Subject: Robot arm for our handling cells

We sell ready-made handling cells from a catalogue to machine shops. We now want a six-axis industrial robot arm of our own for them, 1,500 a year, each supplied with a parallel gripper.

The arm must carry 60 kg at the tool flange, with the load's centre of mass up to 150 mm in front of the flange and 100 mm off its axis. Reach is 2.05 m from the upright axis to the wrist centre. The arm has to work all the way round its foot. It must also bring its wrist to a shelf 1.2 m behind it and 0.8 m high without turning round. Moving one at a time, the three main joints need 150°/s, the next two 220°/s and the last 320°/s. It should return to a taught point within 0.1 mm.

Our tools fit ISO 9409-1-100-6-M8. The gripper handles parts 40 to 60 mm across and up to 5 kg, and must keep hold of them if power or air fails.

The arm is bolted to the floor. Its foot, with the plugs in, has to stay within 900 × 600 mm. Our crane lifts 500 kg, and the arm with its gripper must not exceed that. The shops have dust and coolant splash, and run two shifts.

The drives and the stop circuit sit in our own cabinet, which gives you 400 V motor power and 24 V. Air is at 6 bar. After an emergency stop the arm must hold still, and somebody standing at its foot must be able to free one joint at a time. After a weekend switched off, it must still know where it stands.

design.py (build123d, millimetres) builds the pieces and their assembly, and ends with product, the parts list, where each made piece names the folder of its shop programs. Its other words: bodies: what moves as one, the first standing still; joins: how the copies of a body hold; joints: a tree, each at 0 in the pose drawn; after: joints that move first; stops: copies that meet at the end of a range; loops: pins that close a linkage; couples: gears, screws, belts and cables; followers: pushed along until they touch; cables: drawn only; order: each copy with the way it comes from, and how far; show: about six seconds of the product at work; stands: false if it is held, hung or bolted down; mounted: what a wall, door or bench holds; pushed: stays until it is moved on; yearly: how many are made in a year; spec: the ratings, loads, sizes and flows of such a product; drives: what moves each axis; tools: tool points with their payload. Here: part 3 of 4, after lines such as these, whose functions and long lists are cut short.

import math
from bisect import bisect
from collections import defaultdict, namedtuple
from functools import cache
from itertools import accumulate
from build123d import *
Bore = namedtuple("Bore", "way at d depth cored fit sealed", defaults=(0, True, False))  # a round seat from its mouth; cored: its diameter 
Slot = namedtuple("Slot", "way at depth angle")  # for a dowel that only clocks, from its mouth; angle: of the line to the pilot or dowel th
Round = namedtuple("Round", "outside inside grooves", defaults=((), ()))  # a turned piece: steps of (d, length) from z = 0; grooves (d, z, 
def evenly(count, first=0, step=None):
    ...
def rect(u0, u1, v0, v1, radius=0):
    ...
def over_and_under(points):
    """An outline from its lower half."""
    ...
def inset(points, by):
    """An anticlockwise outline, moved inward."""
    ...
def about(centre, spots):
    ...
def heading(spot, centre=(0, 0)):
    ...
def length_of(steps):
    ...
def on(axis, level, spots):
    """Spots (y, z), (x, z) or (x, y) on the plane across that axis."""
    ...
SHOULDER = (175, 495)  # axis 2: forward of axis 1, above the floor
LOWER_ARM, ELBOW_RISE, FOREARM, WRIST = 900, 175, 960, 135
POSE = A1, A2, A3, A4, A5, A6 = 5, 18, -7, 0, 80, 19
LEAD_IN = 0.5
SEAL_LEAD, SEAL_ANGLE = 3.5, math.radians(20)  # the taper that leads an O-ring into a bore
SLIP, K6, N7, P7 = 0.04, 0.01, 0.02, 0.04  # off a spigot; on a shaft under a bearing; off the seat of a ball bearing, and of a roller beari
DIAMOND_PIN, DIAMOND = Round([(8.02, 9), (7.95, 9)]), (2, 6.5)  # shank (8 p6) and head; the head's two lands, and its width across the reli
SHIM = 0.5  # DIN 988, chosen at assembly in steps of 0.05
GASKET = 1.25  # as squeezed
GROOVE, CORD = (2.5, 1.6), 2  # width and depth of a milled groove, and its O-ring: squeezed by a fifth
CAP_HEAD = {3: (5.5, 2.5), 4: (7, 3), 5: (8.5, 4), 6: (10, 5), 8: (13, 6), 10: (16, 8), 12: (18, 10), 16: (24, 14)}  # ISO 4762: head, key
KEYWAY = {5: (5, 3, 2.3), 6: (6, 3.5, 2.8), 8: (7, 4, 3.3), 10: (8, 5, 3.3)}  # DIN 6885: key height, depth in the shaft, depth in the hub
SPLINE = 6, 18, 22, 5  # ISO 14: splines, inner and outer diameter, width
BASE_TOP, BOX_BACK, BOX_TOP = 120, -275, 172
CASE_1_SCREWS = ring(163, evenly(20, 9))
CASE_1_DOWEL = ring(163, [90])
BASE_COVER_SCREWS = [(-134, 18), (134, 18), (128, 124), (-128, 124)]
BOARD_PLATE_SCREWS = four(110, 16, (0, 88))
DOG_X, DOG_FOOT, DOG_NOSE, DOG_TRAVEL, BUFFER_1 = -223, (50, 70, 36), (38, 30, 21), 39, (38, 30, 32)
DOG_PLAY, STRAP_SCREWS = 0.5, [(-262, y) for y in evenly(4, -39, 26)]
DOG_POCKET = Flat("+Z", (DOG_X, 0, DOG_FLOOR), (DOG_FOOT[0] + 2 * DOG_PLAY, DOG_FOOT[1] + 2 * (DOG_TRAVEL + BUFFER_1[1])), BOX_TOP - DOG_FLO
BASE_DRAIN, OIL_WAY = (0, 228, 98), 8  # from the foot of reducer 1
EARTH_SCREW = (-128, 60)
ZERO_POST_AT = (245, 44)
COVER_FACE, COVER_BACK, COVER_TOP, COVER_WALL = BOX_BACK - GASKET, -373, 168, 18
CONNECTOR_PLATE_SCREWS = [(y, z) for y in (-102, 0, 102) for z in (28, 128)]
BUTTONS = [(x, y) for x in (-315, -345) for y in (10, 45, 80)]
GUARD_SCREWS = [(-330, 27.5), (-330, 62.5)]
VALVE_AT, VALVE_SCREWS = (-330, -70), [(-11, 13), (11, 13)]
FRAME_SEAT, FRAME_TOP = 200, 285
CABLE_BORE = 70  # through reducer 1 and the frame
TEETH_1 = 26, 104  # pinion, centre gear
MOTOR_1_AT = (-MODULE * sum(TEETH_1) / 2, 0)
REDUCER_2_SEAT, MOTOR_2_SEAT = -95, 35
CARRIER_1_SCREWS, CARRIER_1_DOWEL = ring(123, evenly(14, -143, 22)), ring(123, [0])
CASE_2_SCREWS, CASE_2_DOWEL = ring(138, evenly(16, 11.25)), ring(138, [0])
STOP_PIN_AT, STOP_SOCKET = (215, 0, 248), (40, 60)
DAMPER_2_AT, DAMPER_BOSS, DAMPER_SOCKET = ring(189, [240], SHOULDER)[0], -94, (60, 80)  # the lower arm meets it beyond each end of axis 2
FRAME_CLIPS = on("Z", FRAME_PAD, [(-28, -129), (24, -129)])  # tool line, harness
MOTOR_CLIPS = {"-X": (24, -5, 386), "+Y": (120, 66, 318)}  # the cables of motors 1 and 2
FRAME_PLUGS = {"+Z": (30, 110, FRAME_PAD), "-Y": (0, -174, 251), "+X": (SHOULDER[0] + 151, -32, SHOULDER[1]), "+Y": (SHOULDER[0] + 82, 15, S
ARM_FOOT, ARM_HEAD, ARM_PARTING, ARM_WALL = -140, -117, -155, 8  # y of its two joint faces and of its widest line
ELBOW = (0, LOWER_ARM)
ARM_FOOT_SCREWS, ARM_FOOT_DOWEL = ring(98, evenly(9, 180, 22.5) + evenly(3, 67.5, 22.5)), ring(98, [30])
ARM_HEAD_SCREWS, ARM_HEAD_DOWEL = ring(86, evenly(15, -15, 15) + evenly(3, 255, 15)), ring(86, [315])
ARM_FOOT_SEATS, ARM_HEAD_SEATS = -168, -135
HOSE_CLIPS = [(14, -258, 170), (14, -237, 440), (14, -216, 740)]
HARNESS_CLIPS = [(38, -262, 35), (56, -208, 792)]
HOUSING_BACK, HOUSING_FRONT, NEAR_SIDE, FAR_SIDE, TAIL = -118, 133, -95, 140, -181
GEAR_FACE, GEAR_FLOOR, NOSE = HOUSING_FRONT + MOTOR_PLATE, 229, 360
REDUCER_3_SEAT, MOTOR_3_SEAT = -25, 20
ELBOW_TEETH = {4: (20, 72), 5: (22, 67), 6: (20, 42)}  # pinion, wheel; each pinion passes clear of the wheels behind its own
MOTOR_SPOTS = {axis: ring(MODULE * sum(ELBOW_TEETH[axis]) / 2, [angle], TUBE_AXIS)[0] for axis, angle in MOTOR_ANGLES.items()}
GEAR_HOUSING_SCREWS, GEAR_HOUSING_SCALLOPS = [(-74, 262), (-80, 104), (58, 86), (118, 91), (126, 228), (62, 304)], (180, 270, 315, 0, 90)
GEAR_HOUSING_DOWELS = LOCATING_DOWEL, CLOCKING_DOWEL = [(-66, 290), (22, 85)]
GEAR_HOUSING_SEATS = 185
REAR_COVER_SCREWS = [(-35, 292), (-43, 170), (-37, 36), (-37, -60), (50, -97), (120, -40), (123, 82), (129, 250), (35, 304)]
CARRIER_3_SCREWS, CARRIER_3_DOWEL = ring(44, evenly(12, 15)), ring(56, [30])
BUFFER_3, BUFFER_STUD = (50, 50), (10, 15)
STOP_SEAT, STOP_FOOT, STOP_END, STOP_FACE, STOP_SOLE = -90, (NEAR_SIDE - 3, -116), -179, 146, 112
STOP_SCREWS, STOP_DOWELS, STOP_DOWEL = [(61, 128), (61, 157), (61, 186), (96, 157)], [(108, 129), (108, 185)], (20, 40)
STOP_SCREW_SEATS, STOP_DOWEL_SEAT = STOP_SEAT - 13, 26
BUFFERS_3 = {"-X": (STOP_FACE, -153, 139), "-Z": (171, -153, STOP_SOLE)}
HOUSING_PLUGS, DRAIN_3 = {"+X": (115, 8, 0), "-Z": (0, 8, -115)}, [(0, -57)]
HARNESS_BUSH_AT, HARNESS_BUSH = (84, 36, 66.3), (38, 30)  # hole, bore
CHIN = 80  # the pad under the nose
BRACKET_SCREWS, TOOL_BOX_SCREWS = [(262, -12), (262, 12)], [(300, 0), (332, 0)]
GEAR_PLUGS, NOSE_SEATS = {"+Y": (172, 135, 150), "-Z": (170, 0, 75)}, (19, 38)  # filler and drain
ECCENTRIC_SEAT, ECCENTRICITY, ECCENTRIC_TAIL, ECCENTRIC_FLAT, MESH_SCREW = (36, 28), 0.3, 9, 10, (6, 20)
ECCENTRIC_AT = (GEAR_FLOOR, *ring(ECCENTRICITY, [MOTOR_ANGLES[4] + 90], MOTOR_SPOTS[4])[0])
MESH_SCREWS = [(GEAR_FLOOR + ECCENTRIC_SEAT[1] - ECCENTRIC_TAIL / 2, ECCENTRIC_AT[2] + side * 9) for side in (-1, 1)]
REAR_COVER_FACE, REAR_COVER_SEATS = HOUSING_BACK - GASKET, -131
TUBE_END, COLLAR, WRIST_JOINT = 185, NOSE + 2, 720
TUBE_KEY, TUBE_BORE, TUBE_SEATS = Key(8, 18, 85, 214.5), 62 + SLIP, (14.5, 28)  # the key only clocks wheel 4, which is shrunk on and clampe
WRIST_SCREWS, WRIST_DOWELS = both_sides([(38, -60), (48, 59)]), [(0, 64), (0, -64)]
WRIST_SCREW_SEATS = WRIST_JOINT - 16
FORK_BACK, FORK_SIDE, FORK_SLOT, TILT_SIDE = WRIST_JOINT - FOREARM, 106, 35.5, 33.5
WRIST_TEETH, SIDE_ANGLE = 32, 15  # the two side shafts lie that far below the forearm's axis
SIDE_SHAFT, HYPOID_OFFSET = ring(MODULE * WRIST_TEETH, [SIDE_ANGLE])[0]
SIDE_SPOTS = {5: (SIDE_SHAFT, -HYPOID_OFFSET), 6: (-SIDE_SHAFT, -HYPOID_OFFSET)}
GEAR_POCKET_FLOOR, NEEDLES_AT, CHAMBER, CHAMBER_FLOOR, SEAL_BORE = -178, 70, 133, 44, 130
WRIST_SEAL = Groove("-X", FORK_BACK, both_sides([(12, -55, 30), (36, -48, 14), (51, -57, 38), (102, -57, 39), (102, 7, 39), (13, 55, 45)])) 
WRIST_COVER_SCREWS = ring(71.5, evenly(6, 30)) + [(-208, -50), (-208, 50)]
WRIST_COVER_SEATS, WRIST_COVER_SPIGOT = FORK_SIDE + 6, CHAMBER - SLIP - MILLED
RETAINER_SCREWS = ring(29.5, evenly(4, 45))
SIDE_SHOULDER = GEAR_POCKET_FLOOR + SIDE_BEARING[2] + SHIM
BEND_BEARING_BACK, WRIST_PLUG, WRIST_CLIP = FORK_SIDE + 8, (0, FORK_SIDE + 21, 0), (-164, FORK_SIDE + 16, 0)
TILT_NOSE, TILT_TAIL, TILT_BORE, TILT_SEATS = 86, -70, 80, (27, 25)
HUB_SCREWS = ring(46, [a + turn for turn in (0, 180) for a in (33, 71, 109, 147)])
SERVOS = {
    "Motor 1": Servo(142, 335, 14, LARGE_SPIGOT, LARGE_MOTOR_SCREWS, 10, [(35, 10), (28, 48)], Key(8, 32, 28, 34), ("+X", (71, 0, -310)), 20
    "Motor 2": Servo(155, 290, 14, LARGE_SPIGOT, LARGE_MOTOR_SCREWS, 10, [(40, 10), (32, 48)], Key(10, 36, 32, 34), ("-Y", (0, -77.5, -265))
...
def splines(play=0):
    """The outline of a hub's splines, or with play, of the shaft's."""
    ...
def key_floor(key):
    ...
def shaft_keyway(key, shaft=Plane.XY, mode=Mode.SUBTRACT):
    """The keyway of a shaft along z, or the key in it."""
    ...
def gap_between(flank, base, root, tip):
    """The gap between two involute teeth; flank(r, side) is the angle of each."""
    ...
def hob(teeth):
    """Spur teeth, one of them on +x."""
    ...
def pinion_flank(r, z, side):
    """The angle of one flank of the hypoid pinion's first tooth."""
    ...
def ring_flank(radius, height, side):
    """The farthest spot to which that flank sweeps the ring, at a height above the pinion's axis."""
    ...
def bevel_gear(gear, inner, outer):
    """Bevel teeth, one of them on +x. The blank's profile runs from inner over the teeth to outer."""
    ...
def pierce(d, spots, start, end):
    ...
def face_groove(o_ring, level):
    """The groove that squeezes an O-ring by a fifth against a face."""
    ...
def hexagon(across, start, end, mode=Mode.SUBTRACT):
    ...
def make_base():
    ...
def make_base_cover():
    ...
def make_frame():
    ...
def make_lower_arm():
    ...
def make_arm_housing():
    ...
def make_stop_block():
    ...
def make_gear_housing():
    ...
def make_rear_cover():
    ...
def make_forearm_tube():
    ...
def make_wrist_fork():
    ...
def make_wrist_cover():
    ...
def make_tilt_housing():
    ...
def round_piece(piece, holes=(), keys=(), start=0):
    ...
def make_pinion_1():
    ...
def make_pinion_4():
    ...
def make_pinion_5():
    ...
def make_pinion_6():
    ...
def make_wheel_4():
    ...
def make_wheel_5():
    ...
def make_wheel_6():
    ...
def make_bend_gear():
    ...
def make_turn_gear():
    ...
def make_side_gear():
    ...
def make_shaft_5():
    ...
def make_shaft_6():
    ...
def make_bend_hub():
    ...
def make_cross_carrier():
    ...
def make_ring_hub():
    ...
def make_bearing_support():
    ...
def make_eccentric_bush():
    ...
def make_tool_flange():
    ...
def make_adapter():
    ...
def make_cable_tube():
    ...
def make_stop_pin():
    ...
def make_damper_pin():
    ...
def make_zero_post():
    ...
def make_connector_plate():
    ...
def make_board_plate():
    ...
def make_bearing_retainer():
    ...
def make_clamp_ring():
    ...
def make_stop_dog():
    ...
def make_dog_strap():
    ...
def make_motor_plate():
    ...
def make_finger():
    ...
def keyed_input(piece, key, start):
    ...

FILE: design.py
def make_reducer_carrier(axis):
    with BuildPart() as carrier:
        lathe(REDUCERS[axis].carrier, REDUCERS[axis].starts[1])
        if axis == 1:
            pierce(13, CARRIER_1_SCREWS, REDUCERS[1].starts[1], CARRIER_1_FACE)
            pierce(8, CARRIER_1_DOWEL, CARRIER_1_FACE - 10, CARRIER_1_FACE)
            pierce(6, CABLE_TUBE_SCREWS, REDUCERS[1].starts[1], REDUCERS[1].starts[1] + 14)
            face_groove(O_RINGS["reducer 1"], CARRIER_1_FACE)
            machine([Bore("-Z", (0, 0, REDUCERS[1].starts[1]), CABLE_BORE, 2 * SEAL_LEAD, sealed=True)])
        elif axis == 2:
            pierce(16, ARM_FOOT_SCREWS, CARRIER_2_FACE - 29, CARRIER_2_FACE)
            pierce(8, ARM_FOOT_DOWEL, CARRIER_2_FACE - 10, CARRIER_2_FACE)
        else:
            pierce(12, CARRIER_3_SCREWS, 0, 23)
            pierce(8, CARRIER_3_DOWEL, 0, 11)
            pierce(OIL_WAY, DRAIN_3, 0, length_of(REDUCERS[3].carrier.outside))
            face_groove(O_RINGS["reducer 3"], 0)
    return carrier.part


def make_reducer_input(axis):
    if axis > 1:
        return keyed_input(REDUCERS[axis].input, SERVOS[f"Motor {axis}"].key, REDUCERS[axis].starts[2])
    with BuildPart() as centre_gear:
        lathe(REDUCERS[1].input, REDUCERS[1].starts[2])
        hob(CENTRE_GEAR_TEETH)
    return centre_gear.part


@cache
def make_hypoid_ring():
    (toe, heel), (front, back), tip = RING_FACE, RING_WEB, HYPOID_PITCH + HYPOID.module
    radii = [toe - 1 + k * (heel - toe + 2) / 7 for k in range(8)]
    sections = []
    for depth in (4.5, 3.3, 2.2, 1.3, 0.6, -0.5):  # below the pinion's tip
        flanks = [[ring_flank(r, tip - max(depth, 0.6), side) + Vector(0, 0, SIDE_SHAFT + tip - depth) for r in radii[::side]] for side in (-1, 1)]
        sections.append(Wire([edge for a, b in (flanks, flanks[::-1]) for edge in (Edge.make_spline(a, parameters=radii), Edge.make_line(a[-1], b[0]))]))
    gap = Solid.make_loft(sections, ruled=True)
    with BuildPart() as gear:
        turned([(RING_BORE / 2, front), (RING_SEAT / 2, front), (RING_SEAT / 2 + 2, front + 2), (toe, front + 2), (toe, RING_CREST), (heel, RING_CREST), (heel, back), (RING_BORE / 2, back)])
        add([Rot(0, 0, angle) * gap for angle in evenly(HYPOID.mate)], mode=Mode.SUBTRACT, clean=False)
        pierce(6.6, RING_SCREWS, front, back)
    return gear.part


@cache
def make_hypoid_pinion():
    (toe, heel), tip, pitch = PINION_FACE, HYPOID_PITCH + HYPOID.module, math.pi / HYPOID.count
    section = Pos(0, 0, toe - 1) * gap_between(lambda r, side: pinion_flank(r, toe - 1, -side) + (1 + side) * pitch, HYPOID_BASE, HYPOID_PITCH - HYPOID.module, tip + 0.2)
    twist = math.degrees(pinion_flank(tip, heel + 1, 0) - pinion_flank(tip, toe - 1, 0))
    gap = Solid.make_loft([Pos(0, 0, (heel - toe + 2) * k / 8) * Rot(0, 0, twist * k / 8) * section.outer_wire() for k in range(9)])
    with BuildPart() as gear:
        lathe(Round([(2 * tip, heel - toe), *PINION_SHANK]), toe)
        shaft_keyway(SIDE_KEY)
        add([Rot(0, 0, angle) * gap for angle in evenly(HYPOID.count)], mode=Mode.SUBTRACT, clean=False)
    return gear.part


def left_handed(part):
    with BuildPart() as left:
        mirror(part, Plane.XZ)
    return left.part


def make_left_hypoid_ring():
    return left_handed(make_hypoid_ring())


def make_left_hypoid_pinion():
    return left_handed(make_hypoid_pinion())


def make_cross_pinion():
    back, start = 40, RING_HUB_AT - 1
    shank = stepped([(32, CROSS_BEARING_AT - SHIM - back), (25 + K6, start - CROSS_BEARING_AT + SHIM), (SPLINE[1] - SLIP, CROSS_SPLINES + 2)], 1, back)
    with BuildPart() as gear:
        bevel_gear(CROSS_PINION, [(0, 27)], [(16, back), *shank[2:], (0, shank[-1][1])])
        prism(splines(SLIP), "Z", start, start + CROSS_SPLINES)
    return gear.part


def make_bevel_wheel():
    (front, back), bore = BEVEL_WHEEL_ENDS, FLANGE_KEY.seat
    with BuildPart() as gear:
        bevel_gear(BEVEL_WHEEL, [(bore / 2, front), (21, front), (21, 21)], [(20, 31), (20, back), (bore / 2, back)])
        hub_keyway(bore, FLANGE_KEY.width, front, back)
    return gear.part


def make_gripper_body():
    half, low, high = GRIPPER_HALF, JAW_AT[0] + JAW_TRAVEL[0] - JAW_HALF, JAW_AT[0] + JAW_TRAVEL[1] + JAW_HALF
    with BuildPart() as body:
        for start, end, neck in ((0, 44, 0), (44, 46, 1.5), (46, GRIPPER_LENGTH, 0)):
            prism(inset(rect(-half, half, -half, half, 6), neck), "Z", start, end)
        lathe(Round([(ADAPTER.inside[0][0] - SLIP, 4)]), -3)
        for side in (-1, 1):
            prism(about((0, JAW_AT[2]), [p[:2] for p in inset(JAW_SECTION, -0.05)]), "X", side * low, side * high, Mode.SUBTRACT)
        pierce(6.6, GRIPPER_SCREWS, 0, GRIPPER_SEATS)
        pierce(11, GRIPPER_SCREWS, GRIPPER_SEATS, GRIPPER_LENGTH)
        for spot in on("X", half, about(CHECK_VALVE_AT[1:], CHECK_VALVE_SCREWS)):
            post(4, -9, 0, "+X", spot, mode=Mode.SUBTRACT)
        post(10, 0, 9, "-Y", (-32, -half, 12))  # the socket of its jaw sensors
    return body.part


def make_check_valve():
    with BuildPart() as valve:
        prism(rect(-28, 28, -14, 14, 2), "Z", 0, CHECK_VALVE_HEIGHT)
        for port in on("Z", CHECK_VALVE_HEIGHT, CHECK_VALVE_PORTS):
            post(11, 0, 12, at=port)
        pierce(4.5, CHECK_VALVE_SCREWS, 0, CHECK_VALVE_HEIGHT)
    return valve.part


def make_gripper_jaw():
    with BuildPart() as jaw:
        prism(JAW_SECTION, "X", -JAW_HALF, JAW_HALF)
        pierce(5, FINGER_SCREWS, -10, 0)
    return jaw.part


def make_tool_box():
    floor = CHIN - TOOL_BOX_DEPTH
    with BuildPart() as box:
        for start, end, neck in ((floor, floor + 22, 0), (floor + 22, floor + 24, 1.5), (floor + 24, CHIN - 8, 0)):
            prism(inset(TOOL_BOX, neck), "Z", start, end)
        fillet(box.edges().group_by(Axis.Z)[0], 8)
        prism(rect(292, 344, -20, 20, 6), "Z", CHIN - 8, CHIN)
        for d, way, at in TOOL_BOX_GLANDS:
            post(d + 10, -1, 14, way, at)
        pierce(6.6, TOOL_BOX_SCREWS, floor, CHIN)
        pierce(12, TOOL_BOX_SCREWS, floor, CHIN - GRIPPER_SEATS)
    return box.part


def make_air_valve():
    with BuildPart() as valve:
        prism(rect(-17.5, 17.5, 0, 22, 1), "X", -47.5, 38.5)
        prism(rect(-42, 12.5, 0.5, 21.5, 2), "X", -76.5, -47.5)  # the coil and its plug
        post(15, 76, 84, "-X", (0, -30, 11))
        for way, at in VALVE_PORTS:
            post(16, -1, 14, way, at)
        pierce(4.3, VALVE_SCREWS, 0, 22)
    return valve.part


def make_power_socket():
    with BuildPart() as socket:
        prism(rect(-70, 70, -21.5, 21.5, 4), "Z", 0, 4)
        prism(rect(-60, 60, -21.5, 21.5, 4), "Z", 4, 28)
        prism(rect(-54.5, 54.5, -16, 16, 3), "Z", -14, 0)
        pierce(4.5, POWER_SCREWS, 0, 4)
    return socket.part


def make_power_plug():
    with BuildPart() as hood:
        lofted("Z", [(28, rect(-60, 60, -21.5, 21.5, 4)), (62, rect(-58, 58, -21, 21, 6)), (84, rect(-36, 36, -19, 19, 12))])
        hexagon(36, 84, 98, Mode.ADD)
        for x in (-40, 40):  # the pegs of its locking levers
            post(8, -26, 26, "+Y", (x, 0, 38))
    return hood.part


def make_round_connector():
    return round_piece(Round([(16, 12), (24, 10), (29, 20), (25, 26), (18, 12)]), start=-12)


def make_air_inlet():
    with BuildPart() as fitting:
        lathe(Round([(16, 12), (15, 20)]), -12)
        hexagon(19, 0, 7, Mode.ADD)
        pierce(AIR_TUBE, [(0, 0)], -12, 20)
    return fitting.part


def make_brake_button():
    return round_piece(Round([(12, 12), (16, 14), (18, 2), (12, 0.6)]), start=-26)


def make_battery():
    return round_piece(Round([BATTERY]), start=-BATTERY[1] / 2)


def make_block_buffer():
    with BuildPart() as buffer:
        Box(*BUFFER_1, align=FROM_BELOW)
    return buffer.part


def make_damper_sleeve():
    return round_piece(DAMPER_SLEEVE)


def make_stud_buffer():
    with BuildPart() as buffer:
        lathe(Round([BUFFER_STUD]), -BUFFER_STUD[1])
        turned([(0, 0), (BUFFER_3[0] / 2, 0), (BUFFER_3[0] / 2, BUFFER_3[1], 3), (0, BUFFER_3[1])])
    return buffer.part


# ================================================================ Standard parts

def make_screw(d, length):
    head, key = CAP_HEAD[d]
    with BuildPart() as screw:
        turned([(0, -length), (d / 2 - 0.4, -length), (d / 2, 0.4 - length), (d / 2, 0), (head / 2, 0), (head / 2, 0.9 * d), (head / 2 - 0.1 * d, d), (0, d)])
        hexagon(key, 0.45 * d, d)
    return screw.part


def socket_piece(steps, start, key):
    top = start + length_of(steps)
    with BuildPart() as part:
        lathe(Round(steps), start)
        hexagon(key, top - key, top)
    return part.part


def make_set_screw(d, length):
    return socket_piece([(d, length)], -length, d / 2)


def make_oil_plug():
    return socket_piece([(12, 12), (17, 3)], -12, 6)


def make_dowel(d, length):
    with BuildPart() as dowel:
        post(d, 0, length)
        chamfer(dowel.edges().filter_by(GeomType.CIRCLE), d / 10)
    return dowel.part


def make_diamond_pin():
    ((d, shank), _), (land, relief) = DIAMOND_PIN.outside, DIAMOND
    with BuildPart() as pin:
        lathe(DIAMOND_PIN)
        for side in (-1, 1):
            flank = [(relief / 2, 0), *over_and_under([(land / 2, -d / 2), (d, -d / 2)])]
            prism([(side * u, v) for u, v in flank], "Z", shank, length_of(DIAMOND_PIN.outside), Mode.SUBTRACT)
    return pin.part


def make_washer(bore, outside, thick):
    with BuildPart() as washer:
        turned(rect(bore / 2, outside / 2, 0, thick))
    return washer.part


def make_shim(bore):
    outside, thick = SHIMS[bore]
    return make_washer(bore + 0.2, outside - 0.2, thick)


def make_clinch_nut():
    with BuildPart() as nut:
        turned([(3, -0.9), (CLINCH_HOLE / 2, -0.9), (CLINCH_HOLE / 2, 0), (5.5, 0), (5.5, 4), (3, 4)])
    return nut.part


def make_earth_terminal():
    with BuildPart() as terminal:
        post(12, 0, 1)
        prism(rect(0, 14, -2.5, 2.5), "Z", 0, 1)
        post(6.7, 13, TERMINAL_END[0], "+X", (0, *TERMINAL_END[1:]))
        pierce(6.4, [(0, 0)], 0, 1)
    return terminal.part


def make_standoff():
    with BuildPart() as standoff:
        turned(rect(1.5, 2.1, 0, STANDOFF))
    return standoff.part


def make_key(width, length):
    with BuildPart() as key:
        with BuildSketch():
            SlotOverall(length, width)
        extrude(amount=KEYWAY[width][0])
    return key.part


def make_circlip(d):
    (thick, groove, _), back = CIRCLIPS[d], 1 + d / 12
    with BuildPart() as clip:
        post(groove + 1.5 * back, 0, thick, at=(0, back / 4, 0))
        pierce(groove, [(0, 0)], 0, thick)
        prism(rect(-d / 14, d / 14, -d, 0), "Z", 0, thick, Mode.SUBTRACT)
    return clip.part


def make_locknut(name):
    bore, outside, width = LOCKNUTS[name]
    with BuildPart() as nut:
        lathe(Round([(outside, width)], [(bore, width)]))
        with PolarLocations(outside / 2, 4):
            Box(outside / 12, outside / 10, 2 * width, mode=Mode.SUBTRACT)
    return nut.part


def bearing_ring(name, profile):
    """profile: parts of the section's height and width."""
    bore, outside, width = BEARINGS[name]
    with BuildPart() as part:
        turned([((bore + a * (outside - bore)) / 2, b * width) for a, b, *_ in profile])
    return part.part


def make_outer_ring(name):
    """A taper bearing's cup has its back on z = 0."""
    return bearing_ring(name, [(0.58, 0), (1, 0), (1, 0.77), (0.86, 0.77)] if name in TAPER_BEARINGS else rect(0.35 if name in STOCK_BEARINGS else 0.46, 1, 0, 1))


def make_inner_ring(name):
    cone = [(0, 0), (0.25, 0), (0.25, 0.11), (0.615, 0.11), (0.855, 0.77), (0.5, 0.86), (0.5, 1), (0, 1)]
    return bearing_ring(name, cone if name in TAPER_BEARINGS else rect(0, 0.32 if name in STOCK_BEARINGS else 0.45, 0, 1))


def make_lip_seal(name):
    shaft, bore, width = SEALS[name]
    case = bore / 2 - min(2, width / 4)
    lip = [(0.3, 0.28), (0.25, 0.42), (0.36, 0.8), (0.23, 0.95), (0, 0.72), (0.2, 0.28), (0.22, 0)]
    with BuildPart() as seal:  # the air side is z = 0
        turned([(bore / 2 - LEAD_IN, 0), (bore / 2, LEAD_IN), (bore / 2, width - LEAD_IN), (bore / 2 - LEAD_IN, width), (case, width), (case, 0.28 * width), *[(shaft / 2 + a * width, b * width) for a, b in lip]])
    return seal.part


def make_sealing_cap():
    return round_piece(Round([(BEARINGS["32005"][1], 4)], [(0, 1.5), (42, 2.5)]))


def make_o_ring(bore, cord):
    with BuildPart() as o_ring:
        Torus((bore + cord) / 2, cord / 2)
    return o_ring.part


def make_wrist_o_ring():
    line = middle_line(WRIST_SEAL._replace(level=FORK_BACK + GROOVE[1] / 2)).outer_wire()
    with BuildPart() as o_ring:
        with BuildSketch(Plane(line @ 0, z_dir=line % 0)):
            Circle(CORD / 2)
        sweep(path=line)
    return o_ring.part


def make_grommet():
    hole, bore, flange = GROMMET
    return round_piece(Round([(flange, 2.2), (hole, BRACKET_SHEET), (flange, 2.2)], [(bore, BRACKET_SHEET + 4.4)]), start=-2.2)


def make_harness_bush():
    hole, bore = HARNESS_BUSH
    return round_piece(Round([(hole, 14), (hole + 5, 2)], [(bore, 16)]), start=-14)


def make_tube_bush():
    (bore, lip, height, shank), seat_radius = TUBE_BUSH, CABLE_TUBE.inside[0][0] / 2
    with BuildPart() as bush:
        turned([(bore / 2, -shank, 1.5), (seat_radius, -shank, 1), (seat_radius, 0), (lip / 2, 0), (lip / 2, height, 1), (bore / 2, height, height)])
    return bush.part


def make_cable_entry():
    with BuildPart() as entry:
        for start, end, lip in ((-4, 0, 3), (0, SHEET, 0), (SHEET, SHEET + 4, 3)):
            prism(inset(CABLE_ENTRY, -lip), "Z", start, end)
        for name, spot in ENTRY_HOLES.items():
            pierce(STRANDS[name].d, [spot], -4, SHEET + 4)
    return entry.part


def clip_eye(d):
    """The middle of a P-clip's loop, from its screw; the hose runs along y."""
    return -d / 2 - 9, 0, d / 2 + 2.8


def make_clip(d):
    x, _, z = clip_eye(d)
    with BuildPart() as clip:
        turned(rect(d / 2, z - 0.2, -8.5, 8.5, 0.8), "+Y", (x, 0, z))
        prism([(x, -7.5), (7.5, -7.5, 6), (7.5, 7.5, 6), (x, 7.5)], "Z", 0, CLIP_LEG)
        pierce(6.4, [(0, 0)], 0, CLIP_LEG)
    return clip.part


# ================================================================ Places, in the order of assembly

FLOOR = Location()
FRAME = Rot(0, 0, A1)
ARM = FRAME * Pos(SHOULDER[0], 0, SHOULDER[1]) * Rot(0, A2, 0)
HOUSING = ARM * Pos(0, 0, LOWER_ARM) * Rot(0, A3, 0)
NOSE_AXIS = HOUSING * Pos(0, 0, ELBOW_RISE)
TUBE = NOSE_AXIS * Rot(A4, 0, 0)
FORK = TUBE * Pos(FOREARM, 0, 0)
TILT = FORK * Rot(0, A5, 0)
TOOL = TILT * Rot(A6, 0, 0)
OVER = Rot(180, 0, 0)

PLACES, BODIES, JOINS, ORDER = defaultdict(list), defaultdict(list, base=[]), [], []


def seat(link, way, at=(0, 0, 0)):
    return link * facing(way, at).location


def along(link, way, distance):
    return seat(link, way) * Pos(0, 0, distance)


def point(place, *at):
    return [round(v, 4) for v in (place * Pos(*at or (0, 0, 0))).position]


def direction(place, *way):
    return [round(v, 7) for v in ((place * Pos(*way or (0, 0, 1))).position - place.position).normalized()]


def meshed(place, teeth, mate, mate_teeth, skip=0):
    """Turns a gear until its teeth stand in its mate's gaps, and on by skip teeth."""
    contact = Pos(((place * Pos(0, 0, 1)).position + (mate * Pos(0, 0, 1)).position) / 2)
    own, other = (math.degrees(math.atan2(p.Y, p.X)) for p in ((gear.inverse() * contact).position + Vector(0, 1e-6) for gear in (place, mate)))
    sense = round(Vector(direction(place * Rot(0, 0, own), 0, 1, 0)).dot(Vector(direction(mate * Rot(0, 0, other), 0, 1, 0))))
    return place * Rot(0, 0, own - (180 + sense * other * mate_teeth - 360 * skip) / teeth)


def bench(name):
    """Starts a group that is built aside."""
    ORDER.append({"group": name, "steps": []})


def put(names, place, travel, **words):
    """They come in along the z of that place; from below if travel is negative."""
    ORDER[-1]["steps"].append({"put": names, "from": direction(place, 0, 0, travel), "travel": abs(travel), **words})


def copies(piece, body, *places, press=None, glue=None):
    names = [f"{piece}-{len(PLACES[piece]) + k + 1}" for k in range(len(places))]
    PLACES[piece] += places
    BODIES[body] += names
    JOINS.extend([name, press or glue, "press" if press else "glue"] for name in names if press or glue)
    return names


def fit(piece, body, place, travel, spots=((0, 0),), press=None, glue=None, **words):
    put(copies(piece, body, *[place * Pos(*spot) for spot in spots], press=press, glue=glue), place, travel, **words)


def screws(d, length, body, link, way, level, spots, clear=120):
    """Class 12.9, with a threadlocker that also seals the thread."""
    places = [seat(link, way, spot) for spot in on(way[1], level, spots)]
    put(copies(f"Screw M{d}x{length}", body, *places), places[0], length + clear)


def dowels(body, link, way, level, spots, piece, length=18):
    places = [seat(link, way, spot) * Pos(0, 0, -9) for spot in on(way[1], level, spots)]
    put(copies(f"Dowel 8x{length}", body, *places, press=piece), places[0], 120)


def diamond_pin(body, link, way, level, spots, piece, pilot=(0, 0)):
    """It clocks a joint that a pilot centres; its relief points at the pilot."""
    shank = DIAMOND_PIN.outside[0][1]
    mouth = slot_plane(Slot(way, *on(way[1], level, about(pilot, spots)), shank, heading(*spots)))
    fit("Diamond pin", body, link * mouth.offset(-shank).location, 120, press=piece)


def oil_plug(body, link, way, at):
    fit("Oil plug", body, seat(link, way, at), 40)


def key(size, body, shaft, out=0):
    """out: how far it goes along the shaft, where a housing stands over its keyway."""
    place = shaft * key_floor(size).location
    path = {"path": [[8 * v for v in direction(place)], [out * v for v in direction(shaft)]]} if out else {}
    fit(f"Key {size.width}x{size.length}", body, place, 40, **path)


def circlip(d, body, place, travel):
    fit(f"Circlip {d}", body, place * Pos(0, 0, 0.05), travel)


def bearing(name, place, travel, outer, inner):
    """outer, inner: the body of each ring, and the copy in or on which it is pressed."""
    put([copies(f"Bearing {name} {side} ring", body, place, press=tight)[0] for side, (body, tight) in (("outer", outer), ("inner", inner))], place, travel)


def motor(name, body, rotor, place, shaft):
    put([*[copies(f"{name} {part}", body, place)[0] for part in ("stator", "brake", "resolver")], *copies(f"{name} rotor", rotor, shaft)], place, -100)
    key(SERVOS[name].key, rotor, shaft)
    if f"spigot {SERVOS[name].spigot}" in O_RINGS:
        fit(f"O-ring spigot {SERVOS[name].spigot}", body, place * Pos(0, 0, -0.8), 80)


def mount_motor(name, body, place, length=30, clear=120):
    size = SERVOS[name]
    screws(size.screw, length, body, place, "-Z", -size.flange, size.holes, clear)


def pinion(axis, body, place):
    gear = PINIONS[axis]
    crown = gear.blank.inside[0][0] / 2 if gear.keyway else SPLINE[2] / 2 - SLIP
    fit(f"Pinion {axis}", body, place, 120, glue=None if gear.keyway else f"Gearhead {axis} output-1")  # retaining compound fills the splines
    fit("Set screw", body, seat(place, "-X", (-crown - SET_SCREW[1], 0, gear.holes[0].spots[0][2])), 40)


def hypoid_shaft(axis, way, skip):
    """A side shaft, turned as far as its ring gear asks, and on by skip teeth."""
    mark = (seat(FORK, way).inverse() * RING_GEARS[axis] * Pos(1, 0, 0)).position
    turn = 360 * skip / HYPOID.count - HYPOID_RATIO * math.degrees(math.atan2(mark.Y, mark.X))
    return seat(FORK, "-X", (0, *SIDE_SPOTS[axis])) * Rot(0, 0, turn + 180 * (way == "-Y"))

def ring_gear(axis, way, body, hub):
    """Shim, ring gear and screws go on a hub, then its taper bearing."""
    fit("Ring shim", body, RING_GEARS[axis] * Pos(0, 0, RING_WEB[0] - SHIM), 60)  # sets the mesh of this ring gear alone
    fit(f"{HYPOIDS[axis]} ring", body, RING_GEARS[axis], 60)
    screws(6, 20, body, RING_GEARS[axis], "+Z", RING_WEB[1], RING_SCREWS)
    bearing("32006", along(FORK, way, BEND_BEARING_BACK) * OVER, -40, ("forearm", None), (body, hub))


def clip(d, body, place):
    fit(f"P-clip {d}", body, place, 50)
    screws(6, 12, body, place, "+Z", CLIP_LEG, [(0, 0)])


# The gear trains, worked back from the tool flange and timed so that the gears slide past each other as the arm goes together
ELBOW_AXIS, FLANGE_SHAFT = seat(NOSE_AXIS, "+X"), along(TOOL, "+X", WRIST - FLANGE_LENGTH)
CROSS_SHAFT = meshed(seat(TILT, "-Y"), CROSS_PINION.count, seat(TOOL, "-X"), BEVEL_WHEEL.count, 5)
RING_GEARS, HYPOIDS = {5: seat(TILT, "+Y"), 6: CROSS_SHAFT}, {5: "Hypoid", 6: "Left hypoid"}
SIDE_SHAFTS = {5: hypoid_shaft(5, "+Y", 0), 6: hypoid_shaft(6, "-Y", 5)}
LONG_SHAFTS = {axis: meshed(ELBOW_AXIS, WRIST_TEETH, place, WRIST_TEETH) for axis, place in SIDE_SHAFTS.items()} | {4: seat(TUBE, "+X")}
GEARHEADS = {axis: seat(HOUSING, "+X", (HOUSING_FRONT, *spot)) for axis, spot in MOTOR_SPOTS.items()}
OUTPUTS = {axis: meshed(place, ELBOW_TEETH[axis][0], LONG_SHAFTS[axis], ELBOW_TEETH[axis][1]) for axis, place in GEARHEADS.items()}
REDUCER_AT = {1: Pos(0, 0, BASE_TOP), 2: seat(FRAME, "-Y", on("Y", REDUCER_2_SEAT, [SHOULDER])[0]), 3: along(HOUSING, "-Y", -REDUCER_3_SEAT)}
MOTOR_AT = {1: seat(FRAME, "-Z", (*MOTOR_1_AT, FRAME_TOP)), 2: seat(FRAME, "-Y", on("Y", MOTOR_2_SEAT, [SHOULDER])[0]), 3: along(HOUSING, "-Y", -MOTOR_3_SEAT),
            **{axis: place * Pos(0, 0, -GEARHEAD_LENGTH) for axis, place in GEARHEADS.items()}}
ROTOR_1 = meshed(MOTOR_AT[1], TEETH_1[0], FRAME, TEETH_1[1])

bench("motor 1")
motor("Motor 1", "frame", "rotor 1", MOTOR_AT[1], ROTOR_1)
pinion(1, "rotor 1", ROTOR_1 * Pos(0, 0, SERVOS["Motor 1"].shaft[0][1]))
bench("motor 2")
motor("Motor 2", "frame", "rotor 2", MOTOR_AT[2], MOTOR_AT[2])
bench("motor 3")
motor("Motor 3", "upper arm", "rotor 3", MOTOR_AT[3], MOTOR_AT[3])
for axis, place in GEARHEADS.items():
    bench(f"geared motor {axis}")
    motor("Wrist motor", "upper arm", f"rotor {axis}", MOTOR_AT[axis], MOTOR_AT[axis])
    put([*copies(f"Gearhead {axis} case", "upper arm", place), *copies(f"Gearhead {axis} input", f"rotor {axis}", place), *copies(f"Gearhead {axis} output", f"pinion {axis}", OUTPUTS[axis])], place, 60)
    fit("O-ring gearhead", "upper arm", place * Pos(0, 0, -0.8), 80)
    if PINIONS[axis].keyway:
        key(GEARHEAD_KEY, f"pinion {axis}", OUTPUTS[axis])
    pinion(axis, f"pinion {axis}", OUTPUTS[axis] * Pos(0, 0, GEARHEAD_SHOULDER))

bench("frame")
fit("Frame", "frame", FRAME, 100)
fit("Stop pin", "frame", seat(FRAME, "-Z", STOP_PIN_AT) * Pos(0, 0, -STOP_SOCKET[1]), 140, press="Frame-1")
DAMPER_PIN_AT = seat(FRAME, "-Y", on("Y", DAMPER_BOSS + DAMPER_SOCKET[1], [DAMPER_2_AT])[0])
fit("Damper pin", "frame", DAMPER_PIN_AT, 160, press="Frame-1")
fit("Damper 2", "frame", DAMPER_PIN_AT * Pos(0, 0, DAMPER_PIN.outside[0][1]), 60, glue="Damper pin-1")

bench("cable tube")
CABLE_TUBE_AT = FRAME * Pos(0, 0, BASE_TOP + REDUCERS[1].starts[1] - CABLE_TUBE.outside[0][1])
fit("Cable tube", "frame", CABLE_TUBE_AT, 100)
for _, z, width in CABLE_TUBE.grooves:
    fit("O-ring tube", "frame", CABLE_TUBE_AT * Pos(0, 0, z + width / 2), 160)
for place in (CABLE_TUBE_AT * OVER, CABLE_TUBE_AT * Pos(0, 0, length_of(CABLE_TUBE.outside))):
    fit("Tube bush", "frame", place, 40, press="Cable tube-1")

bench("reducer 1")
put([*copies("Reducer 1 case", "base", REDUCER_AT[1]), *copies("Reducer 1 carrier", "frame", FRAME * REDUCER_AT[1]), *copies("Reducer 1 input", "centre gear", FRAME * REDUCER_AT[1])], FLOOR, 160)
dowels("base", FLOOR, "-Z", BASE_TOP, CASE_1_DOWEL, "Reducer 1 case-1")

bench("reducer 2")
put([*copies("Reducer 2 case", "frame", REDUCER_AT[2]), *copies("Reducer 2 carrier", "lower arm", along(ARM, "-Y", -REDUCER_2_SEAT)), *copies("Reducer 2 input", "rotor 2", REDUCER_AT[2])], REDUCER_AT[2], 100)
dowels("frame", REDUCER_AT[2], "-Z", 0, CASE_2_DOWEL, "Reducer 2 case-1")
fit("O-ring reducer 2", "frame", REDUCER_AT[2] * Pos(0, 0, -12), -120)

bench("boards")
BOARD_PLATE_AT = along(FLOOR, "+X", BOX_BACK - SHEET)
BOARD_AT = {name: seat(FLOOR, "-X", (BOX_BACK - STANDOFF, *middle)) for name, (middle, _, _) in BOARDS.items()}
BATTERY_CLIP = BOARD_PLATE_AT * Pos(*BATTERY_SCREW) * Rot(0, 0, 90) * OVER
BATTERY_AT = seat(BATTERY_CLIP, "+Y", clip_eye(BATTERY[0]))
fit("Board plate", "base", BOARD_PLATE_AT, -50)
fit("Standoff", "base", along(FLOOR, "-X", -BOX_BACK), -20, [(y, -z) for y, z in STANDOFFS], "Board plate-1")
fit("Clinch nut", "base", BOARD_PLATE_AT * Pos(*BATTERY_SCREW, SHEET), 20, press="Board plate-1")
fit("Cable entry", "base", BOARD_PLATE_AT, -30)
clip(BATTERY[0], "base", BATTERY_CLIP)
fit("Battery", "base", BATTERY_AT, 160)
JOINS.append(["Battery-1", f"P-clip {BATTERY[0]}-1", "clamp"])
for name, place in BOARD_AT.items():
    fit(name, "base", place, 30)
    screws(3, 8, "base", place, "+Z", BOARD, BOARD_HOLES[name])

bench("base")  # on a stand that leaves its underside free
fit("Base", "base", FLOOR, 100)
fit("Zero post", "base", Pos(*ZERO_POST_AT, BOX_TOP), 40)
screws(8, 50, "base", FLOOR, "+Z", BOX_TOP + ZERO_POST.inside[0][1], [ZERO_POST_AT])
put(["@reducer 1"], FLOOR, 160)  # its spigot bedded in sealant round the drain
screws(12, 40, "base", REDUCER_AT[1], "+Z", CASE_FLANGES[1], CASE_1_SCREWS)
DOG_AT = Pos(DOG_POCKET.at)
fit("Damper 1", "base", DOG_AT, 60, [(0, side * (DOG_POCKET.size[1] - BUFFER_1[1]) / 2) for side in (-1, 1)], glue="Base-1")
fit("Stop dog", "dog", DOG_AT, 60)
fit("Dog strap", "base", Pos(0, 0, BOX_TOP), 40)
screws(12, 40, "base", FLOOR, "+Z", BOX_TOP + DOG_STRAP.thickness, STRAP_SCREWS)
dowels("frame", FRAME, "+Z", FRAME_SEAT, CARRIER_1_DOWEL, "Reducer 1 carrier-1")
fit("O-ring reducer 1", "frame", FRAME * Pos(0, 0, FRAME_SEAT - 0.8), 50)
put(["@frame"], FRAME, 120)
screws(12, 140, "frame", FRAME, "-Z", BASE_TOP + REDUCERS[1].starts[1], CARRIER_1_SCREWS)
put(["@cable tube"], FRAME, -320)
screws(6, 16, "frame", CABLE_TUBE_AT, "-Z", 0, CABLE_TUBE_SCREWS)

bench("elbow")
fit("Arm housing", "upper arm", HOUSING, 100)
fit("Stop dowel", "upper arm", along(HOUSING, "-Y", -STOP_SEAT - STOP_DOWEL_SEAT), 60, STOP_DOWELS, "Arm housing-1")
put(copies("Stop block", "upper arm", HOUSING), REDUCER_AT[3], 60)
screws(12, 35, "upper arm", HOUSING, "-Y", STOP_SCREW_SEATS, STOP_SCREWS)
for way, at in BUFFERS_3.items():
    fit("Damper 3", "upper arm", seat(HOUSING, way, at), 160)
fit("Harness bush", "upper arm", seat(HOUSING, "-Z", HARNESS_BUSH_AT), 50, press="Arm housing-1")
diamond_pin("upper arm", HOUSING, "-Y", REDUCER_3_SEAT, CARRIER_3_DOWEL, "Arm housing-1")
fit("O-ring reducer 3", "upper arm", REDUCER_AT[3] * Pos(0, 0, 1.2), 100)
put([*copies("Reducer 3 case", "lower arm", seat(ARM, "-Y", (0, REDUCER_3_SEAT, LOWER_ARM))), *copies("Reducer 3 carrier", "upper arm", REDUCER_AT[3]), *copies("Reducer 3 input", "rotor 3", REDUCER_AT[3])], REDUCER_AT[3], 130)
fit("Clamp ring", "upper arm", seat(HOUSING, "+Y"), 160)
screws(12, 50, "upper arm", HOUSING, "+Y", CLAMP_RING.thickness, CARRIER_3_SCREWS)  # 55 kN each
put(["@motor 3"], MOTOR_AT[3], -190)
mount_motor("Motor 3", "upper arm", MOTOR_AT[3])
for way, at in HOUSING_PLUGS.items():
    oil_plug("upper arm", HOUSING, way, at)
dowels("upper arm", HOUSING, "+X", HOUSING_FRONT, GEAR_HOUSING_DOWELS, "Arm housing-1", 40)
fit("Motor plate", "upper arm", along(HOUSING, "+X", HOUSING_FRONT), 60)

bench("shaft 5")
SHAFT_5 = LONG_SHAFTS[5] * Pos(0, 0, SHAFT_AT[5])
fit("Shaft 5", "shaft 5", SHAFT_5, 100)
bearing("6007", along(TUBE, "+X", WRIST_JOINT - TUBE_SEATS[1]), 70, ("forearm", None), ("shaft 5", "Shaft 5-1"))
key(SHAFT_KEYS[5][1], "shaft 5", SHAFT_5)

bench("shaft 6")
SHAFT_6 = LONG_SHAFTS[6] * Pos(0, 0, SHAFT_AT[6])
fit("Shaft 6", "shaft 6", SHAFT_6, 100)
bearing("6003", LONG_SHAFTS[5] * Pos(0, 0, TURN_GEAR_AT - BEARINGS["6003"][2]), 50, ("shaft 5", None), ("shaft 6", "Shaft 6-1"))
key(SHAFT_KEYS[6][1], "shaft 6", SHAFT_6)
fit("Turn gear", "shaft 6", LONG_SHAFTS[6] * Pos(0, 0, TURN_GEAR_AT), 40, press="Shaft 6-1")
circlip(17, "shaft 6", SHAFT_6 * Pos(0, 0, SHAFTS[6].grooves[0][1]), 20)

bench("eccentric")
fit("Eccentric bush", "upper arm", seat(HOUSING, "+X", ECCENTRIC_AT), 30)
bearing("HK2016", GEARHEADS[4] * Pos(0, 0, GEAR_FLOOR - HOUSING_FRONT), -30, ("upper arm", "Eccentric bush-1"), ("pinion 4", None))

bench("forearm")
fit("Gear housing", "upper arm", HOUSING, 100)
put(["@eccentric"], ELBOW_AXIS, -120)
put(copies("Mesh screw", "upper arm", *[seat(HOUSING, "+Y", spot) for spot in on("Y", ECCENTRIC_AT[1] + ECCENTRIC_FLAT + MESH_SCREW[1], MESH_SCREWS)]), seat(HOUSING, "+Y"), 60)  # sealed by their locking coat
bearing("32920", ELBOW_AXIS * Pos(0, 0, NOSE - NOSE_SEATS[1]), 60, ("upper arm", "Gear housing-1"), ("forearm", "Forearm tube-1"))
fit("Forearm seal", "upper arm", along(NOSE_AXIS, "-X", -NOSE), -30, press="Gear housing-1")
put(copies("Forearm tube", "forearm", TUBE), ELBOW_AXIS, 200)
bearing("32918", along(NOSE_AXIS, "-X", -GEAR_FLOOR - NOSE_SEATS[0]), 120, ("upper arm", "Gear housing-1"), ("forearm", "Forearm tube-1"))
fit("Shim 90", "forearm", LONG_SHAFTS[4] * Pos(0, 0, WHEEL_AT[4] + length_of(WHEELS[4].blank.outside)), -100)  # gauged from the tube's shoulder to the cone: sets the preload of axis 4
key(TUBE_KEY, "forearm", LONG_SHAFTS[4], -100)
fit("Wheel 4", "forearm", LONG_SHAFTS[4] * Pos(0, 0, WHEEL_AT[4]), -100, press="Forearm tube-1")
fit("Locknut KM16", "forearm", along(TUBE, "-X", -WHEEL_AT[4]), 80)
put(["@shaft 5"], ELBOW_AXIS, 580)
bearing("6007", along(TUBE, "+X", TUBE_END), -70, ("forearm", None), ("shaft 5", "Shaft 5-1"))
JOINS.extend([f"Bearing 6007 outer ring-{k}", "Forearm tube-1", "glue"] for k in (1, 2))  # they slide in on retaining compound, so no force goes through the balls
fit("Shaft 5 seal", "forearm", along(TUBE, "+X", WRIST_JOINT - 9), 60, press="Forearm tube-1")  # with the seal of shaft 6, it parts the wrist's oil from the elbow's
fit("Bend gear", "shaft 5", LONG_SHAFTS[5] * Pos(0, 0, BEND_GEAR_AT), 60, glue="Shaft 5-1")
key(SHAFT_KEYS[5][0], "shaft 5", SHAFT_5, -60)
fit("Wheel 5", "wheel 5", LONG_SHAFTS[5] * Pos(0, 0, WHEEL_AT[5]), -60)  # wheels 5 and 6 are bedded in retaining compound
circlip(35, "shaft 5", SHAFT_5 * Pos(0, 0, SHAFTS[5].grooves[0][1]), -40)
put(["@shaft 6"], ELBOW_AXIS, 640)
JOINS.append(["Bearing 6003 outer ring-1", "Bend gear-1", "glue"])
fit("Shaft 6 seal", "shaft 5", SHAFT_5 * Pos(0, 0, SHAFTS[5].inside[0][1]) * OVER, 50, press="Shaft 5-1")
key(SHAFT_KEYS[6][0], "shaft 6", SHAFT_6, -40)
fit("Wheel 6", "wheel 6", LONG_SHAFTS[6] * Pos(0, 0, WHEEL_AT[6]), -40)
bearing("6903", ELBOW_AXIS * Pos(0, 0, SHAFT_AT[6]), -30, ("upper arm", None), ("shaft 6", "Shaft 6-1"))
dowels("forearm", TUBE, "+X", WRIST_JOINT, WRIST_DOWELS, "Forearm tube-1")
for way, at in GEAR_PLUGS.items():
    oil_plug("upper arm", HOUSING, way, at)

bench("tilt housing")
fit("Tilt housing", "tilt", TILT, 100)
bearing("32907", along(TILT, "+X", TILT_NOSE - TILT_SEATS[1]), 50, ("tilt", "Tilt housing-1"), ("flange", "Tool flange-1"))
fit("Flange seal", "tilt", along(TILT, "-X", 1 - TILT_NOSE), -30, press="Tilt housing-1")

bench("flange shaft")
fit("Tool flange", "flange", FLANGE_SHAFT, 100)
dowels("flange", FLANGE_SHAFT, "+Z", FLANGE_LENGTH, FLANGE_DOWEL, "Tool flange-1")
fit("Shim 28", "flange", along(TOOL, "+X", -BEVEL_WHEEL_ENDS[0]), -90)
key(FLANGE_KEY, "flange", FLANGE_SHAFT)

bench("cross shaft")
fit("Cross carrier", "tilt", along(TILT, "-Y", HUB_AT), 50)
bearing("32005", along(TILT, "-Y", CROSS_BEARING_AT), 30, ("tilt", "Cross carrier-1"), ("cross shaft", "Cross pinion-1"))
fit("Shim 25", "cross shaft", CROSS_SHAFT * Pos(0, 0, CROSS_BEARING_AT - SHIM), -40)  # with the shim at the bevel wheel, it sets their mesh
fit("Cross pinion", "cross shaft", CROSS_SHAFT, -90)

for axis, place in SIDE_SHAFTS.items():
    bench(f"side shaft {axis}")
    fit(f"{HYPOIDS[axis]} pinion", f"side shaft {axis}", place, 50)
    bearing("3204", place * Pos(0, 0, SHIM - SIDE_SHOULDER), 100, ("forearm", None), (f"side shaft {axis}", f"{HYPOIDS[axis]} pinion-1"))
    key(SIDE_KEY, f"side shaft {axis}", place)

bench("ring gear 6")  # its bearing is pressed on with the hub's back on the anvil
fit("Ring hub", "ring 6", CROSS_SHAFT * Pos(0, 0, RING_HUB_AT), 50)
ring_gear(6, "-Y", "ring 6", "Ring hub-1")

bench("wrist")
fit("Wrist fork", "forearm", FORK, 100)
put(["@tilt housing"], seat(FORK, "+X"), 220)
fit("Bevel wheel", "flange", seat(TOOL, "-X"), -25, glue="Tool flange-1", path=[[25 * v for v in direction(TILT, 1, 0, 0)], [160 * v for v in direction(TILT, 0, 1, 0)]])
put(["@flange shaft"], FLANGE_SHAFT, 170)
fit("Shim 25", "flange", along(TOOL, "+X", TILT_TAIL + TILT_SEATS[0]), -70)  # sets the preload of axis 6
bearing("32005", along(TILT, "-X", -TILT_TAIL - TILT_SEATS[0]), 70, ("tilt", "Tilt housing-1"), ("flange", "Tool flange-1"))
fit("Locknut KM5", "flange", FLANGE_SHAFT, -60)
fit("Sealing cap", "tilt", along(TILT, "+X", TILT_TAIL), -50, press="Tilt housing-1")
for way in ("+Y", "-Y"):
    fit("O-ring hub", "tilt", along(TILT, way, TILT_SIDE - GROOVE[1] / 2), 90)
fit("Bend hub", "tilt", along(TILT, "+Y", HUB_AT), 90)
put(["@cross shaft"], CROSS_SHAFT, 100)
for way in ("+Y", "-Y"):
    screws(6, 16, "tilt", along(TILT, way, HUB_AT), "+Z", HUB_SEATS, HUB_SCREWS)
    fit("Tilt seal", "forearm", along(FORK, way, FORK_SLOT - LEAD_IN), 90, press="Wrist fork-1")
fit("Bearing support", "forearm", along(FORK, "-Y", CHAMBER_FLOOR), 80, press="Wrist fork-1")
bearing("61812", along(FORK, "-Y", CHAMBER_FLOOR + BEARING_SUPPORT.inside[0][1]), 80, ("forearm", None), ("tilt", "Cross carrier-1"))
JOINS.append(["Bearing 61812 outer ring-1", "Bearing support-1", "glue"])  # retaining compound, which leaves the thin ring round
for axis, place in SIDE_SHAFTS.items():
    body, retainer = f"side shaft {axis}", seat(FORK, "-X", (GEAR_POCKET_FLOOR, *SIDE_SPOTS[axis]))
    bearing("HK3520", place * Pos(0, 0, NEEDLES_AT), 190, ("forearm", "Wrist fork-1"), (body, None))  # drifted onto its shoulder; the pinion's teeth pass through it
    fit("Shim 37", "forearm", place * Pos(0, 0, -SIDE_SHOULDER), 100)  # lets the retainer clamp the bearing
    put([f"@{body}"], place, 220)
    fit("Bearing retainer", "forearm", retainer, 80)
    screws(5, 16, "forearm", retainer, "+Z", RETAINER.thickness, RETAINER_SCREWS)
    put(copies("Side gear", body, place * Pos(0, 0, SIDE_GEAR_END) * OVER if axis == 5 else place * Pos(0, 0, -GEAR_POCKET_FLOOR)), place, 80)
    fit("Locknut KM4", body, place * Pos(0, 0, SIDE_GEAR_END), 30)
ring_gear(5, "+Y", "tilt", "Bend hub-1")  # a tube anvil backs the cross carrier, which is still open
put(["@ring gear 6"], CROSS_SHAFT, 60)  # its side shaft is turned into mesh; retaining compound fills the splines
for way, cover in (("+Y", FORK), ("-Y", FORK * OVER)):
    fit("Shim 45", "forearm", along(FORK, way, BEND_BEARING_BACK), 30)  # the two centre the tilt housing and set the preload of axis 5
    put(copies("Wrist cover", "forearm", cover), seat(cover, "+Y"), 40)
    screws(5, 16, "forearm", cover, "+Y", WRIST_COVER_SEATS, WRIST_COVER_SCREWS)
    oil_plug("forearm", cover, "+Y", WRIST_PLUG)
put(copies("O-ring wrist", "forearm", FORK), ELBOW_AXIS, -40)

bench("robot")
put(["@base"], FLOOR, 100)
oil_plug("base", FLOOR, "+Y", BASE_DRAIN)
MOTOR_CLIP_AT = {axis: seat(FRAME, way, at) * Rot(0, 0, turn) for axis, turn, (way, at) in zip((1, 2), (180, 90), MOTOR_CLIPS.items())}
for axis, place in MOTOR_CLIP_AT.items():
    clip(STRANDS[axis].d, "frame", place)
put(["@motor 1"], FRAME, 460)
mount_motor("Motor 1", "frame", MOTOR_AT[1])
for way, at in FRAME_PLUGS.items():
    oil_plug("frame", FRAME, way, at)
LINE_CLIP_AT, FRAME_CLIP_AT = (FRAME * Pos(at) for at in FRAME_CLIPS)
clip(TOOL_LINE, "frame", LINE_CLIP_AT)
clip(BUNDLE, "frame", FRAME_CLIP_AT)
put(["@reducer 2"], REDUCER_AT[2], 260)
screws(12, 45, "frame", REDUCER_AT[2], "+Z", CASE_FLANGES[2], CASE_2_SCREWS)
diamond_pin("lower arm", ARM, "-Y", ARM_FOOT - 3, ARM_FOOT_DOWEL, "Reducer 2 carrier-1")
put(copies("Lower arm", "lower arm", ARM), REDUCER_AT[2], 160)
screws(16, 50, "lower arm", ARM, "-Y", ARM_FOOT_SEATS, ARM_FOOT_SCREWS)
put(["@motor 2"], MOTOR_AT[2], -300)
mount_motor("Motor 2", "frame", MOTOR_AT[2])
diamond_pin("lower arm", ARM, "+Y", ARM_HEAD, ARM_HEAD_DOWEL, "Lower arm-1", ELBOW)
put(["@elbow"], REDUCER_AT[3], -200)
screws(8, 35, "lower arm", ARM, "-Y", ARM_HEAD_SEATS, about(ELBOW, ARM_HEAD_SCREWS))
put(["@forearm"], ELBOW_AXIS, 130)  # the dowels lead, and no teeth meet yet
screws(10, 70, "upper arm", HOUSING, "+X", GEAR_HOUSING_SEATS, GEAR_HOUSING_SCREWS, 220)
put(["@wrist"], ELBOW_AXIS, 80)  # on its greased O-ring; its meshes are set before the screws are tightened
for y, z in WRIST_SCREWS:  # laid into their pockets from the side
    fit("Screw M10x35", "forearm", seat(TUBE, "-X", (WRIST_SCREW_SEATS, y, z)), 60, path=[[60 * v for v in direction(TUBE, -1, 0, 0)], [100 * v for v in direction(TUBE, 0, y, 0)]])
for axis in GEARHEADS:  # one at a time from behind, while its axis is turned by hand; each mesh is set, that of axis 4 by its two screws, before the gearhead is tightened
    put([f"@geared motor {axis}"], ELBOW_AXIS, -400)
    mount_motor("Wrist motor", "upper arm", MOTOR_AT[axis], 90, 200)

# Harness, boards and covers
BRACKET_AT = HOUSING * Pos(BRACKET_SCREWS[0][0], 0, CHIN)
GROMMET_AT = seat(BRACKET_AT, "-Y", on("Y", -BRACKET_LEG, [BRACKET_EYE])[0])
FOOT_CLIP_AT, HEAD_CLIP_AT = (seat(ARM, "-Y", at) * Rot(0, 0, turn) for at, turn in zip(HARNESS_CLIPS, (0, -90)))
clip(BUNDLE, "lower arm", FOOT_CLIP_AT)
clip(BUNDLE, "lower arm", HEAD_CLIP_AT)
fit("Harness bracket", "upper arm", BRACKET_AT, -100)
screws(6, 12, "upper arm", HOUSING, "-Z", CHIN - BRACKET_SHEET, BRACKET_SCREWS)
fit("Grommet", "upper arm", GROMMET_AT, 40)
fit("Rear gasket", "upper arm", along(HOUSING, "+X", HOUSING_BACK - (GASKET + GASKET_SHEET) / 2), -40)
put(copies("Rear cover", "upper arm", HOUSING), ELBOW_AXIS, -60)
screws(6, 25, "upper arm", HOUSING, "-X", REAR_COVER_SEATS, REAR_COVER_SCREWS)
put(["@boards"], BOARD_PLATE_AT, -70)  # on flange sealant: the plate shuts the box off from the drum
screws(5, 12, "base", FLOOR, "-X", BOX_BACK - SHEET, BOARD_PLATE_SCREWS)
EARTH_AT = seat(FLOOR, "-X", (BOX_BACK, *EARTH_SCREW)) * Rot(0, 0, -90)  # on bare iron
fit("Earth terminal", "base", EARTH_AT, 40)
fit("Washer M6", "base", EARTH_AT * Pos(0, 0, 1), 40)
screws(6, 12, "base", EARTH_AT, "+Z", 1 + WASHER[2], [(0, 0)])
fit("Base gasket", "base", along(FLOOR, "+X", BOX_BACK - (GASKET + GASKET_SHEET) / 2), -60)
put(copies("Base cover", "base", FLOOR), BOARD_PLATE_AT, -60)
screws(8, 100, "base", FLOOR, "-X", COVER_BACK + 10, BASE_COVER_SCREWS)
fit("Brake button", "base", Pos(0, 0, COVER_TOP), 40, BUTTONS)
fit("Button guard", "base", Pos(0, 0, COVER_TOP), 40)
screws(4, 16, "base", FLOOR, "+Z", COVER_TOP + BUTTON_GUARD.thickness, GUARD_SCREWS)
VALVE = Pos(*VALVE_AT, COVER_TOP)
fit("Air valve", "base", VALVE, 40)
screws(4, 30, "base", VALVE, "+Z", 22, VALVE_SCREWS)
PANEL = COVER_BACK - GASKET - PANEL_SHEET
POWER_AT, SIGNAL_AT, USER_AT, AIR_AT = (seat(FLOOR, "-X", (PANEL, *spot)) for spot in (POWER_SOCKET, *ROUND_SOCKETS, AIR_INLET))
fit("Connector gasket", "base", along(FLOOR, "+X", COVER_BACK - (GASKET + GASKET_SHEET) / 2), -70)
fit("Connector plate", "base", along(FLOOR, "+X", PANEL), -70)
screws(5, 16, "base", FLOOR, "-X", PANEL, CONNECTOR_PLATE_SCREWS)
put([*copies("Power socket", "base", POWER_AT), *copies("Power plug", "base", POWER_AT)], POWER_AT, 60)
screws(4, 10, "base", POWER_AT, "+Z", 4, POWER_SCREWS)
put([*copies("Round connector", "base", SIGNAL_AT, USER_AT), *copies("Air inlet", "base", AIR_AT)], POWER_AT, 120)

# The tool and its hoses
fit("Tool box", "upper arm", HOUSING, -150)
screws(6, 60, "upper arm", HOUSING, "-Z", CHIN - GRIPPER_SEATS, TOOL_BOX_SCREWS)
ARM_CLIPS, WRIST_CLIP_AT = [seat(ARM, "-Y", at) for at in HOSE_CLIPS], seat(FORK, "+Y", WRIST_CLIP)
for place in ARM_CLIPS:
    clip(TOOL_HOSE, "lower arm", place)
clip(WRIST_HOSE, "forearm", WRIST_CLIP_AT)
ADAPTER_AT = along(TOOL, "+X", WRIST - ADAPTER_SPIGOT)

GRIPPER = ADAPTER_AT * Pos(0, 0, ADAPTER_LENGTH)
JAWS = {f"jaw {k + 1}": GRIPPER * Rot(0, 0, 180 * k) * Pos(JAW_AT) for k in range(2)}
fit("Adapter", "flange", ADAPTER_AT, 40)
screws(8, 20, "flange", ADAPTER_AT, "+Z", ADAPTER_SEATS, FLANGE_SCREWS)
put([*copies("Gripper body", "flange", GRIPPER), *[copies("Gripper jaw", body, place)[0] for body, place in JAWS.items()]], GRIPPER, 40)
screws(6, 60, "flange", GRIPPER, "+Z", GRIPPER_SEATS, GRIPPER_SCREWS)
CHECK_VALVE = seat(GRIPPER, "+X", CHECK_VALVE_AT)
fit("Check valve", "flange", CHECK_VALVE, 40)  # traps the air in the gripper when the line is vented
screws(4, 20, "flange", CHECK_VALVE, "+Z", CHECK_VALVE_HEIGHT, CHECK_VALVE_SCREWS)
for body, place in JAWS.items():
    fit("Finger", body, place, 90)
    screws(5, 16, body, place, "+Z", FINGER_HOLES.spots[0][2], FINGER_SCREWS)
ORDER += ORDER.pop()["steps"]


def placed(name, shape):
    return [place * shape for place in PLACES[name]]


if __name__ == "__main__":
    assembly = Compound(children=[
        *placed("Base", make_base()),  # Base
        *placed("Base cover", make_base_cover()),  # Base cover
        *placed("Frame", make_frame()),  # Frame
        *placed("Lower arm", make_lower_arm()),  # Lower arm
        *placed("Arm housing", make_arm_housing()),  # Arm housing
        *placed("Gear housing", make_gear_housing()),  # Gear housing
        *placed("Rear cover", make_rear_cover()),  # Rear cover
        *placed("Forearm tube", make_forearm_tube()),  # Forearm tube
        *placed("Wrist fork", make_wrist_fork()),  # Wrist fork
        *placed("Wrist cover", make_wrist_cover()),  # Wrist cover
        *placed("Tilt housing", make_tilt_housing()),  # Tilt housing
        *placed("Motor plate", make_motor_plate()),  # Motor plate
        *placed("Pinion 1", make_pinion_1()),  # Pinion 1
        *placed("Pinion 4", make_pinion_4()),  # Pinion 4
        *placed("Pinion 5", make_pinion_5()),  # Pinion 5
        *placed("Pinion 6", make_pinion_6()),  # Pinion 6
        *placed("Wheel 4", make_wheel_4()),  # Wheel 4
        *placed("Wheel 5", make_wheel_5()),  # Wheel 5
        *placed("Wheel 6", make_wheel_6()),  # Wheel 6
        *placed("Bend gear", make_bend_gear()),  # Bend gear
        *placed("Turn gear", make_turn_gear()),  # Turn gear
        *placed("Side gear", make_side_gear()),  # Side gear
        *placed("Shaft 5", make_shaft_5()),  # Shaft 5
        *placed("Shaft 6", make_shaft_6()),  # Shaft 6
        *placed("Bend hub", make_bend_hub()),  # Bend hub
        *placed("Cross carrier", make_cross_carrier()),  # Cross carrier
        *placed("Ring hub", make_ring_hub()),  # Ring hub
        *placed("Bearing support", make_bearing_support()),  # Bearing support
        *placed("Eccentric bush", make_eccentric_bush()),  # Eccentric bush
        *placed("Tool flange", make_tool_flange()),  # Tool flange
        *placed("Adapter", make_adapter()),  # Adapter
        *placed("Finger", make_finger()),  # Finger
        *placed("Cable tube", make_cable_tube()),  # Cable tube
        *placed("Stop pin", make_stop_pin()),  # Stop pin
        *placed("Stop dog", make_stop_dog()),  # Stop dog
        *placed("Dog strap", make_dog_strap()),  # Dog strap
        *placed("Stop block", make_stop_block()),  # Stop block
        *placed("Damper pin", make_damper_pin()),  # Damper pin
        *placed("Zero post", make_zero_post()),  # Zero post
        *placed("Connector plate", make_connector_plate()),  # Connector plate
        *placed("Board plate", make_board_plate()),  # Board plate
        *placed("Bearing retainer", make_bearing_retainer()),  # Bearing retainer
        *placed("Clamp ring", make_clamp_ring()),  # Clamp ring
